**Kick-off: wooden box for a ship's azimuth mirror**

We supply azimuth mirrors to ships' officers. Between sights the instrument needs a home that protects it on the shelf and in the hand. We want a small wooden box with a lid, one instrument to a box, 300 a year.

**What goes in.** A barrel 50 mm in diameter and 145 mm long, lying level. A flat-sided head rises from the middle of it, 40 mm along the barrel and 50 mm across. The whole is 82 mm high from the underside of the barrel to the top of the head, and weighs 1.5 kg.

**Where it lives.** In a shelf bay 190 mm long, 120 mm deep and 125 mm high, with everything that sticks out included. It is in full view, so it must look finished on every side. The air is salty, and damp or dry with the season. The lid must shut properly all year and keep dust out. It need not be watertight.

**Use**
- Carried in one hand. Empty mass at most 0.6 kg.
- Opened and shut with the fingers: no key, no tool, no loose parts to lose.
- Once open, the instrument must lift straight up, with room for fingers to take hold of it.
- People will pick up the loaded box by its lid. It must stay shut under an upward pull of 40 N at the middle of the lid's front or rear edge.
- Ship's vibration must not work it open.
- The instrument may shift no more than 1.5 mm in any direction, even with the box upside down, and nothing hard may touch it.

**Who makes it.** An instrument-case workshop. There will be no dies or moulds for this run. Its machines take single boards and bars, not glued-up boxes.

# The design

**Building outward from the instrument**

The instrument fixes the inside. Lengthwise I allow 0.5 mm of play and 4 mm of padding at each end of the 145 mm barrel, which makes 154 mm. Across, 80 mm leaves 15 mm on each side of the barrel for fingers. In height, the barrel sits 7.5 mm off the floor and the head is 82 mm above that. A soft pad 10 mm thick, squeezed 2.5 mm, brings the total to 97 mm.

With ends 8 mm thick, front 15 mm, back 10 mm, and top and bottom 7.5 mm inside the walls, the box is 170 x 105 x 112 mm.

**How it opens**

A sliding lid would drag the squeezed pad sideways across the head. A lift-off lid is a loose part and needs fastening on two sides. A hinged lid avoids both.

A flat board for a lid would give the fastenings only a 6 mm edge to screw into. So I make the lid deep, with the seam 76 mm above the shelf. The head then stands 21 mm above the open rim, where it can be gripped, and the lid has a front wall for the catches.

The usual way to get matching halves is to glue up a shut box and saw it open, but this shop's machines take only single pieces. Lid and body are therefore built apart. The top and bottom panels each carry a raised field 1.5 mm high, with 0.1 mm of clearance a side, that drops inside the walls and squares them. The halves are then clamped rim to rim and sanded flush.

**Wood that moves**

I choose mahogany, which moves about 0.7% across the grain in a year. Plywood panels would stay still, but their plies would show all round. Panels floating in grooves could move freely, but then they couldn't square the walls.

So the panels are solid, with the grain along the box, and are glued only to front and back, where the grains run alike. Over the end walls they are just pinned. The 105 mm panel wants to move 0.7 mm and the ends resist it. Quartersawn boards and equal varnish on both faces lessen the strain, but the pins can't free it, as front and back are glued to the ends too. If the panels split in trials, their fixing must change.

At the corners, front and back have rebates 8 mm long and 5 mm deep, in which the ends stand. The router cuts these. The ends are plain sawn strips. Twelve pins, 1.2 x 20 mm, hold each panel and twelve more hold the corners. All are punched 0.2 mm below the surface and filled.

**Holding the lid down**

The pad pushes up with about 20 N (10 kPa on 40 x 50 mm). Half of that reaches the front edge. With the 40 N pull there, the front fastening sees 50 N.

I use two brass swivel hooks on the body front, each turning on a 2.5 x 16 mm countersunk screw and catching a 3 x 16 mm round-head screw in the lid. Each carries 25 N, centred 2.2 mm off the wood. The pivot screw is 12.8 mm deep, or 9.8 mm without its tapered point, so the peak pressure on the wood is at most 25/(2.5 x 9.8) x (4 + 6 x 2.2/9.8) = 5.5 MPa. The catch screw, 8.9 mm deep without its point, gives 5.1 MPa. Mahogany takes roughly 7 MPa across the grain. A single central hook would double the figure and crush the hole. A pivot screw 12 mm long could bruise it too, at 8.0 MPa with only half its point bearing. The depth also sets the front wall: 15 mm leaves 2.2 mm beyond the point, while a 12 mm wall would let it through.

A plain hook needs clearance to swing over its catch, and the lid would rattle by that amount. I make the inner edge of the bill a cam, an arc centred 3.5 mm to the side of the pivot. It leads in by about 1 mm and draws the lid down. Its slope is 7.8 degrees, so friction above 0.14 keeps it from backing off. The cam runs on 4 degrees past the latched position, which gives 0.24 mm in reserve. The wood between pivot and catch moves 0.7% of 25.5 mm, or 0.18 mm, so the hook still wedges in a dry season, though little is left for errors in placing the screws and their spacers.

The pull bends the loop round the throat: 25 N x 6.1 mm over a section modulus of 2.5 mm³ is 61 MPa, or about 80 MPa allowing for the curve. Even soft brass yields above 120 MPa.

The hooks must also stay where they are put. A screw simply driven tight would go slack as the wood shrinks. A stainless disc spring under each boss keeps the pressure up, an estimated 85 N, which should make the hook take 3 to 4 N to turn. A brass washer 10 mm across spreads that load on the wood and keeps the hook off the varnish. A 3.5 mm spacer under each catch head leaves the hook 0.3 mm of play.

Stamped hooks would need a die, and a laser-cut blank would lack the rounded faces and thinned bill. Left and right are therefore milled from free-cutting brass plate. The throat is 6 mm wide to let a cutter in. Swung out level, a hook reaches 77 mm from the middle of the box, inside its 85 mm half-length.

**Hinges**

Two bought brass butts, 25 x 16 mm, lie in mortises 1.5 mm deep in both rear rims. That is half the 3 mm knuckle, so the rims meet all round. The pin sits 1 mm behind the back face, and the lid swings over to about 183 degrees, where the backs meet.

With the whole 50 N at the rear edge, each hinge takes 25 N. Prying about the leaf's inner edge puts 33 N on each screw (25 x 8/3 over two), which is little for a 2 mm screw in side grain. The hinges themselves are rated at only 1 kg a pair, about 10 N, so they are too weak for this pull, and whatever replaces them must be tested under it.

**Cradling the instrument**

Two mahogany saddles, routed to a 27 mm radius, carry the barrel on 2 mm felt. Felt 4 mm thick stops its ends. Two felted cheeks at the rim hold the flat head upright with 0.5 mm of play a side. The pad under the lid is foam faced with felt, because a hard block could not follow the seasonal change in height, about 0.8 mm over the whole box. Felt and foam are cut from sheet.

**Putting it together**

1. Glue the body ends into front and back, add the bottom, then pin. Build the lid the same way.
2. Fill the pins, sand the halves together, stain and varnish, keeping glue faces bare.
3. Glue in saddles, cheeks, felt and foam.
4. Drive the catch screws home on their spacers. Screw the hinges to the lid, then to the body with the lid open.
5. Fit washer, spring and hook. Drive each pivot screw dry until the spring lies flat, then back it off 30 degrees. A slack hook can be nipped up later.

**Check against the brief**

The changes to hinges, hook cams and cheeks asked for below are not yet in the model that follows, and all three hold up its release.

- *Shelf bay:* met. 170 x 113.1 x 112 mm in a bay of 190 x 120 x 125 mm, counting 5.6 mm of catch at the front and 2.5 mm of hinge behind.
- *Empty mass, 0.6 kg:* not shown. The model gives 0.553 kg, but it has some 860 cm³ of mahogany, so boards 0.055 g/cm³ heavier than reckoned use up the 47 g left. A greatest density must be set for them.
- *One hand:* to be tried. Loaded, the box weighs 2.05 kg and is gripped across 105 mm. If that is too wide, it needs a handle.
- *Fingers only, no loose parts:* met. A hook clears its catch after about 21 degrees. The loaded lid must be pressed down by hand, with about 10 N, before hooking.
- *Lifting out:* met. The head stands 21 mm above the rim. There is no stay, so the lid is held or laid right over.
- *40 N on the lid:* missed at the rear edge, to be tested at the front. At the rear edge the hinges see 50 N, five times their rating, so a pair rated for at least 50 N must replace them, perhaps in deeper mortises. Which pair, and whether its leaves need a thicker back wall, has to be worked out within the 6.9 mm of depth still free and what the wood leaves of the 47 g. At the hooks the sums hold, even without the screws' points. The same pull at one end of the lid would leave nothing in hand, since the nearer hook then takes about 32 N and its pivot hole sees 7.0 MPa.
- *Vibration:* to be tested, with the spring's real force.
- *Shift of 1.5 mm:* met lengthwise (1.0 mm end to end), missed sideways. From cheek to cheek the top of the head travels 1.6 mm (1.0 x 57/36) before the felt gives, so the cheeks must be thicker, by an amount to be worked out with the season's movement there. Upside down, the foam's 20 N exceeds the instrument's 15 N, but tolerances and the foam's slow set change the squeeze, so this is to be tested.
- *Nothing hard touching:* met. Every contact is felt.
- *Dust and seasons:* missed at the hooks, otherwise to be tested. The rims meet but do not seal, so they need a lip if dust gets in, and the panels above all need a year of damp and dry. In a dry season the hooks also keep only 0.06 mm (0.24 less 0.18) for misplaced screws, finer than a wood screw can be set, and a spacer's 3.2 mm bore lets it sit 0.1 mm off centre on its 3 mm screw. The cam must run on further, by an amount to be worked out from trial fittings. This lengthens the loop's arm and stresses it more, so the 80 MPa must be worked out anew.
- *Salt air:* to be tested. The steel pins rely on filler and varnish, and must give way to brass ones if rust shows.
- *Finished on every side:* met. Solid wood shows all round, with the pins filled.
- *300 a year without dies or moulds:* met. Every piece is cut singly or bought.

design.py (build123d, millimetres) builds the pieces and their assembly, and ends with product, the parts list, where each made piece names the folder of its shop programs. Its other words: bodies: what moves as one, the first standing still; joins: how the copies of a body hold; joints: a tree, each at 0 in the pose drawn; after: joints that move first; holds_by: the pair that keeps a setting, or hand, or load; flexible: thin and springy; stops: copies that meet at the end of a range; order: each copy with the way it comes from, and how far; show: about six seconds of the product at work; carries: the load of its use; yearly: how many are made in a year; spec: the ratings, loads, sizes and flows of such a product; turn: leaves its place by turning; aside: pushed off its place meanwhile.

FILE: design.py
"""Mahogany instrument case with a hinged lid and two swivel hooks."""
from math import acos, atan, atan2, cos, degrees, hypot, radians, sin, sqrt

from build123d import *


# Case. Lid and body are glued up apart and sanded flush rim to rim, not sawn from one shut box
LENGTH, DEPTH, HEIGHT = 170, 105, 112
SEAM = 76  # height at which lid and body meet
PANEL = 6
WALL, FRONT_T, END_T = 10, 15, 8  # thickness of the backs, of the fronts, which take the hooks' and catches' screws, and of the ends
SPIGOT, SPIGOT_PLAY = 1.5, 0.2  # each panel is rebated into its walls and squares them, so that lid and body match
REBATE = 5  # depth of the corner rebates
BODY_H, LID_H = SEAM - PANEL, HEIGHT - PANEL - SEAM
ROOM_L, ROOM_W, FLOOR = LENGTH - 2 * END_T, DEPTH - FRONT_T - WALL, PANEL + SPIGOT
END_L = ROOM_W + 2 * REBATE
FRONT_Y, BACK_Y = ROOM_W / 2 + FRONT_T, ROOM_W / 2 + WALL  # outer faces, from the middle of the room
SPIGOT_L, SPIGOT_W = ROOM_L - SPIGOT_PLAY, ROOM_W - SPIGOT_PLAY
CORNER_R, TOP_R, BOTTOM_R = 1.5, 1, 1.5
EASE = 0.3  # bevel on the walls' outer edges

# Lost-head pins 1.2 x 20, driven into undersize pilots
PIN_D, PIN_L, PIN_HEAD, PIN_RIM, PIN_NECK, PIN_POINT = 1.2, 20, 1.8, 0.6, 0.7, 2
PIN_PILOT, PIN_SEAT, PIN_PUNCH = 1, 0.8, 0.2  # drill, depth of the head's seat, head below the face
PIN_PITCH, PIN_INSET = 42, 10
PIN_X, PIN_Y = (LENGTH - END_T) / 2, (ROOM_W + WALL) / 2
PANEL_PINS = [(k * PIN_PITCH, s * PIN_Y) for s in (-1, 1) for k in (-1.5, -0.5, 0.5, 1.5)]
PANEL_PINS += [(s * PIN_X, k * PIN_PITCH) for s in (-1, 1) for k in (-0.5, 0.5)]
BODY_PINS = [(s * PIN_X, y) for s in (-1, 1) for y in (PIN_INSET, BODY_H - PIN_INSET)]
LID_PINS = [(s * PIN_X, LID_H - PIN_INSET) for s in (-1, 1)]

# Latches
PIVOT_X, PIVOT_DROP = 46.5, 15  # from the middle, below the seam
CATCH_OUT, CATCH_RISE = 1.5, 10.5  # outboard of the pivot, above the seam
REACH = hypot(CATCH_OUT, PIVOT_DROP + CATCH_RISE)
PIVOTS = [(s * PIVOT_X, BODY_H - PIVOT_DROP) for s in (-1, 1)]
CATCHES = [(s * (PIVOT_X + CATCH_OUT), CATCH_RISE) for s in (-1, 1)]
PIVOT_D, CATCH_D, SCREW_L, SLOT_W = 2.5, 3, 16, 0.5
PIVOT_PILOT, CATCH_PILOT, PILOT_DEPTH = 1.8, 2.1, 12
WASHER_D, WASHER_BORE, WASHER_T, WASHER_BEVEL = 10, 2.7, 0.8, 0.2
# Disc spring under the boss: the pivot screw goes in dry until the disc lies flat, then back 30 degrees
SPRING_D, SPRING_BORE, SPRING_T, SPRING_FREE = 8, 3.2, 0.3, 0.55
SPRING_SQUEEZE = 0.15  # as drawn: it presses with 85 N, so that the hook takes 3 to 4 N to turn
SPRING_FITTED = SPRING_FREE - SPRING_SQUEEZE
HOOK_Z = WASHER_T + SPRING_FITTED
DOME_D, DOME_H, DOME_RIM = 6, 2.1, 0.3  # head of a DIN 96 wood screw
SPACER_D, SPACER_BORE, SPACER_L = 4.5, 3.2, 3.5  # the catch screw is driven home on it, 0.3 clear of the hook

# Hook, pivot at the origin and shank along y
HOOK_T, HOOK_R = 2, 1  # thickness, round on the front edges
BOSS_D, BOSS_HOLE, SHANK_W = 8, 2.7, 4
THROAT_R, LOOP_R = 3, 6
LATCHED, RELEASED, CLEAR = 3, 26, 40  # outward lean when latched; lean of the left hook; sweep of the throat, out past the tip
CAM_E = 3.5  # the bill's inner edge is an arc about (-CAM_E, 0): a self-locking cam that draws the lid down its last millimetre
OVERRUN = 4  # degrees that the cam runs on past the latched catch, to take up 0.25 of slack
CATCH_AT = atan2(CATCH_OUT, PIVOT_DROP + CATCH_RISE) - radians(LATCHED)  # from the shank to the latched catch
CAM_R = hypot(REACH * sin(CATCH_AT) + CAM_E, REACH * cos(CATCH_AT)) + SPACER_D / 2
CAM_END = atan2(REACH * cos(CATCH_AT), REACH * sin(CATCH_AT) + CAM_E) - radians(OVERRUN)
THROAT_X, THROAT_Y = (CAM_R - THROAT_R) * cos(CAM_END) - CAM_E, (CAM_R - THROAT_R) * sin(CAM_END)
TIP_X, TIP_W, TIP_T, TAPER_L = -8, 0.7, 0.9, 7
TIP_Y = sqrt(CAM_R**2 - (TIP_X + CAM_E) ** 2)
ROOT_R = 0.8  # inside corners of the shank

# Brass butt hinge 25 x 16 x 0.8 with a fixed pin and 2 x 10 screws
HINGE_L, HINGE_W, LEAF_T, LEAF_GAP = 25, 16, 0.8, 0.2
KNUCKLE_D, KNUCKLE_PLAY, HINGE_PIN, HINGE_BORE = 3, 0.15, 1.4, 1.46
LEAF_HOLE, LEAF_SINK, LEAF_HOLE_X, LEAF_HOLE_Y = 2.3, 3.9, 5, 8
HINGE_SCREW_D, HINGE_SCREW_L, HINGE_PILOT = 2, 10, 1.4
HINGE_XS, HINGE_OUT = (-PIVOT_X, PIVOT_X), 1  # along the back; axis behind the back face
HINGE_Y = BACK_Y + HINGE_OUT
MORTISE_PLAY, MORTISE_R, MORTISE_H = 0.3, 1.3, KNUCKLE_D / 2  # half the shut hinge deep, so that the rims meet all round
MORTISE_L, MORTISE_W = HINGE_L + 2 * MORTISE_PLAY, HINGE_W / 2 - HINGE_OUT + MORTISE_PLAY
HINGE_PILOTS = [(x + s * LEAF_HOLE_Y, LEAF_HOLE_X - HINGE_OUT) for x in HINGE_XS for s in (-1, 1)]
BODY_RIM = Plane((0, BODY_H, 0), x_dir=(1, 0, 0), z_dir=(0, 1, 0))
LID_RIM = Plane((0, 0, 0), x_dir=(-1, 0, 0), z_dir=(0, -1, 0))

# Fittings for an instrument whose barrel carries a flat-sided head in its middle
BARREL_D, BARREL_L, HEAD_L, HEAD_W, INSTRUMENT_H = 50, 145, 40, 50, 82
FELT_T, FELT_R, FIT_PLAY = 2, 2, 0.5
PAD_T, PAD_SQUEEZE = 8, 2.5  # felt-faced foam of 10 kPa: it holds the head down with 20 N, and 10 N presses the lid shut
SADDLE_L, SADDLE_H, SADDLE_T = ROOM_W - 2 * FIT_PLAY, 20, 20
SEAT_R, SEAT_ANGLE = BARREL_D / 2 + FELT_T, 120
SEAT_Y = HEIGHT - 2 * FLOOR - PAD_T - FELT_T + PAD_SQUEEZE - INSTRUMENT_H + BARREL_D / 2
END_FELT_T, END_FELT_H = (ROOM_L - BARREL_L) / 2 - FIT_PLAY, 40  # stands on the saddle and stops the barrel lengthwise
CHEEK_L, CHEEK_H, CHEEK_T = 30, 20, (ROOM_W - HEAD_W) / 2 - FELT_T - FIT_PLAY  # flush with the rim: two keep the head upright

UP = (Align.CENTER, Align.CENTER, Align.MIN)

# Ends of travel: the back of a hook's loop meets the catch; the two backs meet
LOOP_ARM = hypot(THROAT_X, THROAT_Y)
LOOP_SPAN = acos((REACH**2 + LOOP_ARM**2 - (LOOP_R + SPACER_D / 2) ** 2) / (2 * REACH * LOOP_ARM))
HOOK_SWING = 360 + degrees(CATCH_AT - atan2(THROAT_X, THROAT_Y) - LOOP_SPAN)
LID_OPEN = 180 + 2 * degrees(atan(HINGE_OUT / (HEIGHT - TOP_R - SEAM)))


# Boards lie with the grain along x and the outer face on z = 0.
def panel(edge_r):
    with BuildPart() as board:
        with BuildSketch():
            with Locations((0, (BACK_Y - FRONT_Y) / 2)):  # reaches further over the thicker front
                RectangleRounded(LENGTH, DEPTH, CORNER_R)
        extrude(amount=-PANEL)
        fillet(board.edges().group_by(Axis.Z)[-1], edge_r)
        with BuildSketch(Plane.XY.offset(-PANEL)):
            Rectangle(SPIGOT_L, SPIGOT_W)
        extrude(amount=-SPIGOT)
        with Locations(PANEL_PINS):
            CounterBoreHole(PIN_PILOT / 2, PIN_HEAD / 2, PIN_SEAT)
    return board.part


def wall_section(height, thickness):
    return [(0, -thickness), (height, -thickness), (height, -EASE), (height - EASE, 0), (EASE, 0), (0, -EASE)]


def strip(length, height, thickness):
    with BuildPart() as board:
        with BuildSketch(Plane.YZ):
            Polygon(*wall_section(height, thickness), align=None)
        extrude(amount=length / 2, both=True)
    return board.part


def long_wall(height, pins, thickness=WALL, screws=(), pilot=None):
    with BuildPart() as board:
        with BuildSketch(Plane.XZ):
            with Locations((0, -thickness / 2)):
                Rectangle(LENGTH, thickness)
            fillet(vertices().group_by(Axis.Y)[-1], CORNER_R)
            with Locations((-PIN_X, REBATE / 2 - thickness), (PIN_X, REBATE / 2 - thickness)):
                Rectangle(END_T, REBATE, mode=Mode.SUBTRACT)  # rebates for the ends
        extrude(amount=-height)
        add(strip(LENGTH, height, thickness), mode=Mode.INTERSECT)
        with Locations(pins):
            CounterBoreHole(PIN_PILOT / 2, PIN_HEAD / 2, PIN_SEAT)
        for screw in screws:
            with Locations(screw):
                Hole(pilot / 2, PILOT_DEPTH)
    return board.part


def back_wall(height, pins, rim):
    """rim: the plane of the edge that takes the hinges, its y running into the wall."""
    with BuildPart() as board:
        add(long_wall(height, pins))
        with BuildSketch(rim):
            with Locations([(x, 0) for x in HINGE_XS]):
                RectangleRounded(MORTISE_L, 2 * MORTISE_W, MORTISE_R)
        extrude(amount=-MORTISE_H, mode=Mode.SUBTRACT)
        with Locations(rim.offset(-MORTISE_H)), Locations(HINGE_PILOTS):
            Hole(HINGE_PILOT / 2, HINGE_SCREW_L)
    return board.part


def make_top():
    return panel(TOP_R)


def make_bottom():
    return panel(BOTTOM_R)


def make_body_front():
    return long_wall(BODY_H, BODY_PINS, FRONT_T, PIVOTS, PIVOT_PILOT)


def make_lid_front():
    return long_wall(LID_H, LID_PINS, FRONT_T, CATCHES, CATCH_PILOT)


def make_body_back():
    return back_wall(BODY_H, BODY_PINS, BODY_RIM)


def make_lid_back():
    return back_wall(LID_H, LID_PINS, LID_RIM)


def make_body_end():
    return strip(END_L, BODY_H, END_T)


def make_lid_end():
    return strip(END_L, LID_H, END_T)


def make_saddle():
    with BuildPart() as saddle:
        with BuildSketch():
            Rectangle(SADDLE_L, SADDLE_H, align=(Align.CENTER, Align.MIN))
            with Locations((0, SEAT_Y)):
                Circle(SEAT_R, mode=Mode.SUBTRACT)
        extrude(amount=-SADDLE_T)
    return saddle.part


def make_saddle_felt():
    with BuildPart() as felt:
        with BuildSketch(Plane.XZ.rotated((0, 0, -90 - SEAT_ANGLE / 2))):
            with Locations((SEAT_R, 0)):
                Rectangle(FELT_T, SADDLE_T, align=(Align.MAX, Align.MAX))
        revolve(axis=Axis.Z, revolution_arc=SEAT_ANGLE)
    return felt.part


def make_cheek():
    with BuildPart() as cheek:
        Box(CHEEK_L, CHEEK_H, CHEEK_T, align=UP)
    return cheek.part


def pad(length, width, thickness):
    with BuildPart() as sheet:
        with BuildSketch():
            RectangleRounded(length, width, FELT_R)
        extrude(amount=thickness)
    return sheet.part


def make_cheek_felt():
    return pad(CHEEK_L, CHEEK_H, FELT_T)


def make_end_felt():
    return pad(2 * SEAT_R, END_FELT_H, END_FELT_T)


def make_lid_pad():
    return pad(HEAD_L, HEAD_W, PAD_T)


def make_lid_felt():
    return pad(HEAD_L, HEAD_W, FELT_T)


def make_right_hook():
    middle = CenterArc((-CAM_E, 0), CAM_R - THROAT_R, degrees(CAM_END), CLEAR)  # of the throat
    with BuildPart() as hook:
        with BuildSketch() as blank:
            with BuildLine():
                loop = CenterArc((THROAT_X, THROAT_Y), LOOP_R, -90, 180)
                bill = TangentArc(loop @ 1, (TIP_X, TIP_Y + TIP_W), tangent=(-1, 0))
                Polyline(bill @ 1, (TIP_X, THROAT_Y), (THROAT_X, THROAT_Y), loop @ 0)
            make_face()
            Rectangle(SHANK_W, THROAT_Y, align=(Align.CENTER, Align.MIN))
            Circle(BOSS_D / 2)
            fillet(blank.vertices().filter_by(lambda v: 0 < v.Y < THROAT_Y - THROAT_R), ROOT_R)
        extrude(amount=HOOK_T)
        fillet(hook.edges().group_by(Axis.Z)[-1], HOOK_R)
        with BuildPart(mode=Mode.INTERSECT) as throat:  # a curved slot with the same rounded rim
            with BuildSketch():
                Circle(2 * REACH)
                SlotArc(middle, 2 * THROAT_R, mode=Mode.SUBTRACT)
            extrude(amount=HOOK_T)
            fillet(throat.faces().sort_by(Axis.Z)[-1].inner_wires()[0].edges(), HOOK_R)
        with BuildSketch(Plane.XZ.offset(-THROAT_Y)):  # the bill thins toward its tip
            Polygon((TIP_X, TIP_T), (TIP_X + TAPER_L, HOOK_T), (TIP_X, HOOK_T), align=None)
        extrude(amount=-LOOP_R, mode=Mode.SUBTRACT)
        with Locations((0, 0, HOOK_T)):
            CounterSinkHole(BOSS_HOLE / 2, PIVOT_D, counter_sink_angle=90)
    return hook.part


def make_left_hook():
    return mirror(make_right_hook(), Plane.YZ)


def make_washer():
    with BuildPart() as washer:
        Cylinder(WASHER_D / 2, WASHER_T, align=UP)
        chamfer(washer.edges().group_by(Axis.Z)[-1], WASHER_BEVEL)
        Hole(WASHER_BORE / 2)
    return washer.part


def make_disc_spring():
    with BuildPart() as disc:
        with BuildSketch(Plane.XZ):
            Polygon((SPRING_D / 2, 0), (SPRING_D / 2, SPRING_T), (SPRING_BORE / 2, SPRING_FITTED),
                    (SPRING_BORE / 2, SPRING_FITTED - SPRING_T), align=None)
        revolve()
    return disc.part


def make_catch_spacer():
    with BuildPart() as spacer:
        Cylinder(SPACER_D / 2, SPACER_L, align=UP)
        Hole(SPACER_BORE / 2)
    return spacer.part


def screw_point(d, length):
    return [(d / 2, 1.2 * d - length), (0.1, -length), (0, -length)]


def countersunk_screw(d, length):
    with BuildPart() as screw:
        with BuildSketch(Plane.XZ):
            Polygon((0, 0), (d, 0), (d / 2, -d / 2), *screw_point(d, length), align=None)
        revolve()
        Box(2 * d, SLOT_W, 2 * SLOT_W, mode=Mode.SUBTRACT)
    return screw.part


def make_pivot_screw():
    return countersunk_screw(PIVOT_D, SCREW_L)


def make_hinge_screw():
    return countersunk_screw(HINGE_SCREW_D, HINGE_SCREW_L)


def make_catch_screw():
    with BuildPart() as screw:
        with BuildSketch(Plane.XZ):
            with BuildLine():
                side = Polyline((DOME_D / 2, DOME_RIM), (DOME_D / 2, 0), (CATCH_D / 2, 0), *screw_point(CATCH_D, SCREW_L), (0, DOME_H))
                TangentArc(side @ 1, side @ 0, tangent=(1, 0))
            make_face()
        revolve()
        with Locations((0, 0, DOME_H)):
            Box(DOME_D, SLOT_W, DOME_H, mode=Mode.SUBTRACT)
    return screw.part


def make_pin():
    with BuildPart() as pin:
        with BuildSketch(Plane.XZ):
            Polygon((0, 0), (PIN_HEAD / 2, 0), (PIN_HEAD / 2, -PIN_RIM), (PIN_D / 2, -PIN_RIM - PIN_NECK),
                    (PIN_D / 2, PIN_POINT - PIN_L), (0.1, -PIN_L), (0, -PIN_L), align=None)
        revolve()
    return pin.part


def hinge_leaf(side, knuckles, play):
    """Open flat, its back on z = 0 and the pin along y."""
    pitch, root = HINGE_L / 3, KNUCKLE_D / 2 + LEAF_GAP
    with BuildPart() as leaf:
        with BuildSketch() as plate:
            with Locations((side * (HINGE_W / 2 + root) / 2, 0)):
                Rectangle(HINGE_W / 2 - root, HINGE_L)
            fillet(plate.vertices().filter_by(lambda v: abs(v.X) > LEAF_HOLE_X), LEAF_T / 2)
            with Locations([(side * root / 2, k * pitch) for k in knuckles]):
                Rectangle(root, pitch - play)
        extrude(amount=LEAF_T)
        with Locations([(0, k * pitch, KNUCKLE_D / 2) for k in knuckles]):
            Cylinder(KNUCKLE_D / 2, pitch - play, rotation=(90, 0, 0))
        with Locations([(side * LEAF_HOLE_X, s * LEAF_HOLE_Y, LEAF_T) for s in (-1, 1)]):
            CounterSinkHole(LEAF_HOLE / 2, LEAF_SINK / 2, counter_sink_angle=90)
    return leaf.part


def make_body_leaf():
    with BuildPart() as leaf:
        add(hinge_leaf(-1, (-1, 1), 0))
        with Locations((0, 0, KNUCKLE_D / 2)):
            Cylinder(HINGE_PIN / 2, HINGE_L, rotation=(90, 0, 0))
    return leaf.part


def make_lid_leaf():
    with BuildPart() as leaf:
        add(hinge_leaf(1, (0,), KNUCKLE_PLAY))
        with Locations((0, 0, KNUCKLE_D / 2)):
            Cylinder(HINGE_BORE / 2, HINGE_L, rotation=(90, 0, 0), mode=Mode.SUBTRACT)
    return leaf.part


def face_of_case(turn, distance, z):
    return Rot(0, 0, turn) * Pos(0, -distance, z) * Rot(90, 0, 0)


if __name__ == "__main__":
    body_front, body_back = (face_of_case(turn, y, PANEL) for turn, y in ((0, FRONT_Y), (180, BACK_Y)))
    lid_front, lid_back = (face_of_case(turn, y, SEAM) for turn, y in ((0, FRONT_Y), (180, BACK_Y)))
    bottom, top = Rot(0, 180, 0), Pos(0, 0, HEIGHT)
    saddles = [face_of_case(turn, ROOM_L / 2, FLOOR) for turn in (-90, 90)]
    cheeks = [face_of_case(turn, ROOM_W / 2 - CHEEK_T, SEAM - CHEEK_H / 2) for turn in (0, 180)]
    left, right = (body_front * Pos(*p) for p in PIVOTS)
    catches = [lid_front * Pos(*p) for p in CATCHES]
    body_leaves, lid_leaves = ([Pos(x, HINGE_Y, SEAM) * Rot(fold, 0, 90) * Pos(0, 0, -KNUCKLE_D / 2) for x in HINGE_XS]
                               for fold in (0, 180))
    head_z = LEAF_T + HINGE_SCREW_D - LEAF_SINK / 2
    pin, hinge_screw = make_pin(), make_hinge_screw()
    assembly = Compound(children=[
        bottom * make_bottom(),  # Bottom-1
        body_front * make_body_front(),  # Body front-1
        body_back * make_body_back(),  # Body back-1
        *[face_of_case(turn, LENGTH / 2, PANEL) * make_body_end() for turn in (-90, 90)],  # Body end
        top * make_top(),  # Top-1
        lid_front * make_lid_front(),  # Lid front-1
        lid_back * make_lid_back(),  # Lid back-1
        *[face_of_case(turn, LENGTH / 2, SEAM) * make_lid_end() for turn in (-90, 90)],  # Lid end
        *[wall * Pos(x, y, -PIN_PUNCH) * pin for wall in (body_front, body_back) for x, y in BODY_PINS],  # Pin
        *[bottom * Pos(x, y, -PIN_PUNCH) * pin for x, y in PANEL_PINS],  # Pin
        *[wall * Pos(x, y, -PIN_PUNCH) * pin for wall in (lid_front, lid_back) for x, y in LID_PINS],  # Pin
        *[top * Pos(x, y, -PIN_PUNCH) * pin for x, y in PANEL_PINS],  # Pin
        *[place * make_saddle() for place in saddles],  # Saddle
        *[place * Pos(0, SEAT_Y) * make_saddle_felt() for place in saddles],  # Saddle felt
        *[place * Pos(0, SADDLE_H + END_FELT_H / 2, -END_FELT_T) * make_end_felt() for place in saddles],  # End felt
        *[place * make_cheek() for place in cheeks],  # Cheek
        *[place * Pos(0, 0, -FELT_T) * make_cheek_felt() for place in cheeks],  # Cheek felt
        top * Pos(0, 0, -FLOOR - PAD_T) * make_lid_pad(),  # Lid pad-1
        top * Pos(0, 0, -FLOOR - PAD_T - FELT_T) * make_lid_felt(),  # Lid felt-1
        *[place * make_body_leaf() for place in body_leaves],  # Body leaf
        *[place * make_lid_leaf() for place in lid_leaves],  # Lid leaf
        *[place * Pos(side * LEAF_HOLE_X, s * LEAF_HOLE_Y, head_z) * Rot(0, 0, 90) * hinge_screw
          for side, leaves in ((-1, body_leaves), (1, lid_leaves)) for place in leaves for s in (-1, 1)],  # Hinge screw
        *[place * make_washer() for place in (left, right)],  # Washer
        *[place * Pos(0, 0, WASHER_T) * make_disc_spring() for place in (left, right)],  # Disc spring
        left * Pos(0, 0, HOOK_Z) * Rot(0, 0, RELEASED) * make_left_hook(),  # Left hook-1
        right * Pos(0, 0, HOOK_Z) * Rot(0, 0, -LATCHED) * make_right_hook(),  # Right hook-1
        *[place * Pos(0, 0, HOOK_Z + HOOK_T) * Rot(0, 0, slot) * make_pivot_screw()
          for place, slot in ((left, -50), (right, 25))],  # Pivot screw
        *[place * make_catch_spacer() for place in catches],  # Catch spacer
        *[place * Pos(0, 0, SPACER_L) * Rot(0, 0, slot) * make_catch_screw() for place, slot in zip(catches, (-45, 55))],  # Catch screw
    ])


def copies(name, first, last):
    return [f"{name}-{n}" for n in range(first, last + 1)]


def put(names, way, travel=30):
    return {"put": names, "from": way, "travel": travel}

def shell(half, board, way, first_pin, corner_pins):
    """Steps that build one half: the walls, the panel that squares them, corner pins, panel pins."""
    back_pin, panel_pin = first_pin + corner_pins, first_pin + 2 * corner_pins
    return [{"put": [f"{half} front-1"]}, put(copies(f"{half} end", 1, 2), BACK), put([f"{half} back-1"], BACK), put([board], way),
            put(copies("Pin", first_pin, back_pin - 1), FRONT), put(copies("Pin", back_pin, panel_pin - 1), BACK),
            put(copies("Pin", panel_pin, panel_pin + len(PANEL_PINS) - 1), way)]


FRONT, BACK, ABOVE, BELOW = [0, -1, 0], [0, 1, 0], [0, 0, 1], [0, 0, -1]
LEFT_PIVOT, RIGHT_PIVOT = ([x, -FRONT_Y, PANEL + y] for x, y in PIVOTS)
PINNED = [f"{board}-1" for board, pins in (("Body front", BODY_PINS), ("Body back", BODY_PINS), ("Bottom", PANEL_PINS),
                                           ("Lid front", LID_PINS), ("Lid back", LID_PINS), ("Top", PANEL_PINS)) for _ in pins]
LID = ["Top-1", "Lid front-1", "Lid back-1", "Lid pad-1", "Lid felt-1", *copies("Lid end", 1, 2), *copies("Pin", 21, 36),
       *copies("Lid leaf", 1, 2), *copies("Hinge screw", 5, 8), *copies("Catch spacer", 1, 2), *copies("Catch screw", 1, 2)]
HOOKS_OFF = {"left hook": CLEAR + LATCHED - RELEASED, "right hook": CLEAR}
WOOD, BRASS = "#52261f mahogany", "#776540 brass"

HINGE = {"bought": "brass butt hinge 25 x 16 x 0.8, 2 screws a leaf, 1 kg a pair", "material": "brass", "finish": "brass"}

product = {
    "name": "Mahogany instrument case with two swivel hooks",
    "yearly": 300,
    "pieces": {
        **{name: {"folder": name.lower().replace(" ", "_"), "material": material, "finish": finish}
           for material, finish, names in [
               ("mahogany", WOOD, ["Top", "Bottom", "Body front", "Body back", "Body end",
                                   "Lid front", "Lid back", "Lid end", "Saddle", "Cheek"]),
               ("brass C360", BRASS, ["Left hook", "Right hook"]),
               ("felt", "dark green felt", ["Saddle felt", "End felt", "Cheek felt", "Lid felt"]),
               ("foam", "dark green foam", ["Lid pad"])] for name in names},
        "Body leaf": {**HINGE, "grams": 2.1},
        "Lid leaf": {**HINGE, "grams": 1.6},
        "Hinge screw": {"bought": "WOOD 2x10", "material": "brass", "finish": "brass"},
        "Pivot screw": {"bought": "WOOD 2.5x16", "material": "brass", "finish": BRASS},
        "Catch screw": {"bought": "slotted round head wood screw DIN 96 3 x 16, brass", "material": "brass", "finish": BRASS, "grams": 1.0,
                        "threads": [{"male": True, "d": CATCH_D, "pitch": -1.35, "from": [0, 0, -SPACER_L], "to": [0, 0, -SCREW_L]}]},
        "Catch spacer": {"bought": "round spacer M3 x 3.5, bore 3.2, outside 4.5, brass", "material": "brass", "finish": BRASS, "grams": 0.2},
        "Washer": {"bought": "brass washer 2.7 x 10 x 0.8", "material": "brass", "finish": BRASS, "grams": 0.5},
        "Disc spring": {"bought": "disc spring 8 x 3.2 x 0.3, 0.55 high, 96 N, blackened stainless", "material": "stainless spring steel 301",
                        "finish": "blackened steel", "grams": 0.1, "flexible": True},
        "Pin": {"bought": "nail 1.2 x 20, lost head 1.8, steel", "material": "mild steel wire",
                "finish": "#5a2c24 paint", "grams": 0.18},  # bright steel under filler and varnish
    },
    "bodies": {
        "body": ["Bottom-1"],
        "lid": LID,
        "left hook": ["Left hook-1"],
        "right hook": ["Right hook-1"],
    },
    "joins": [
        *[[f"{half} end-{n}", f"{half} {wall}-1", "glue"] for half in ("Body", "Lid") for wall in ("front", "back") for n in (1, 2)],
        *[[board, f"{half} {wall}-1", "glue"] for half, board in (("Body", "Bottom-1"), ("Lid", "Top-1")) for wall in ("front", "back")],
        *[[f"{one}-{n}", f"{other}-{n}", "glue"] for n in (1, 2) for one, other in
          (("Saddle", "Body end"), ("Saddle felt", "Saddle"), ("End felt", "Body end"), ("Cheek felt", "Cheek"))],
        ["Cheek-1", "Body front-1", "glue"], ["Cheek-2", "Body back-1", "glue"],
        ["Lid pad-1", "Top-1", "glue"], ["Lid felt-1", "Lid pad-1", "glue"],
        *[[f"Pin-{n}", board, "press"] for n, board in enumerate(PINNED, 1)],  # driven nails, gripped by pilot and wall
    ],
    "joints": [
        {"name": "left hook", "type": "hinge", "on": "body", "moves": "left hook", "at": LEFT_PIVOT,
         "axis": FRONT, "range": [LATCHED - RELEASED, LATCHED - RELEASED + HOOK_SWING], "holds_by": ["Disc spring-1", "Left hook-1"]},
        {"name": "right hook", "type": "hinge", "on": "body", "moves": "right hook", "at": RIGHT_PIVOT,
         "axis": BACK, "range": [0, HOOK_SWING], "holds_by": ["Disc spring-2", "Right hook-1"]},
        {"name": "lid", "type": "hinge", "on": "body", "moves": "lid", "at": [0, HINGE_Y, SEAM],
         "axis": [-1, 0, 0], "range": [0, LID_OPEN], "after": HOOKS_OFF, "holds_by": "hand"},
    ],
    "stops": [
        {"joint": "left hook", "at": LATCHED - RELEASED, "between": ["Left hook-1", "Catch spacer-1"]},
        {"joint": "left hook", "at": LATCHED - RELEASED + HOOK_SWING, "between": ["Left hook-1", "Catch spacer-1"]},
        {"joint": "right hook", "at": HOOK_SWING, "between": ["Right hook-1", "Catch spacer-2"]},
        {"joint": "right hook", "at": 0, "between": ["Right hook-1", "Catch spacer-2"]},
        {"joint": "lid", "at": 0, "between": ["Lid front-1", "Body front-1"]},
        {"joint": "lid", "at": LID_OPEN, "between": ["Top-1", "Body back-1"]},
    ],
    "order": [
        *shell("Body", "Bottom-1", BELOW, 1, len(BODY_PINS)),
        put(copies("Saddle", 1, 2), ABOVE, 80), put(copies("Saddle felt", 1, 2), ABOVE, 80), put(copies("End felt", 1, 2), ABOVE, 80),
        put(copies("Cheek", 1, 2), ABOVE), put(copies("Cheek felt", 1, 2), ABOVE),
        {"group": "lid", "steps": [
            *shell("Lid", "Top-1", ABOVE, 21, len(LID_PINS)), put(["Lid pad-1"], BELOW, 40), put(["Lid felt-1"], BELOW, 40),
            put(copies("Catch spacer", 1, 2), FRONT), put(copies("Catch screw", 1, 2), FRONT),
            put(copies("Body leaf", 1, 2) + copies("Lid leaf", 1, 2), BELOW),
            {**put(copies("Hinge screw", 5, 8), BELOW),
             "aside": {leaf: [0, HINGE_W, 0] for leaf in copies("Body leaf", 1, 2)}}]},  # the free leaves are swung open
        put(["@lid"], ABOVE),
        {**put(copies("Hinge screw", 1, 4), ABOVE),
         "aside": {copy: [0, 0, DEPTH] for copy in LID}},  # the lid is swung open
        put(copies("Washer", 1, 2), FRONT), put(copies("Disc spring", 1, 2), FRONT), put(["Left hook-1"], FRONT),
        {**put(["Right hook-1"], FRONT), "turn": {"at": RIGHT_PIVOT, "axis": BACK, "angle": CLEAR}},
        put(copies("Pivot screw", 1, 2), FRONT),
    ],
    "show": [
        {"move": HOOKS_OFF, "seconds": 1},
        {"move": {"lid": 110}, "seconds": 1.8},
        {"move": {"lid": 0}, "seconds": 1.8},
        {"move": {"left hook": LATCHED - RELEASED, "right hook": 0}, "seconds": 1.2},
    ],
    "carries": [{"on": copies("Saddle felt", 1, 2), "newtons": 15}],
    "spec": {"size": [LENGTH, None, HEIGHT], "grams": 553, "loads": [{"on": "Lid front-1", "newtons": 50, "way": ABOVE}]},
}
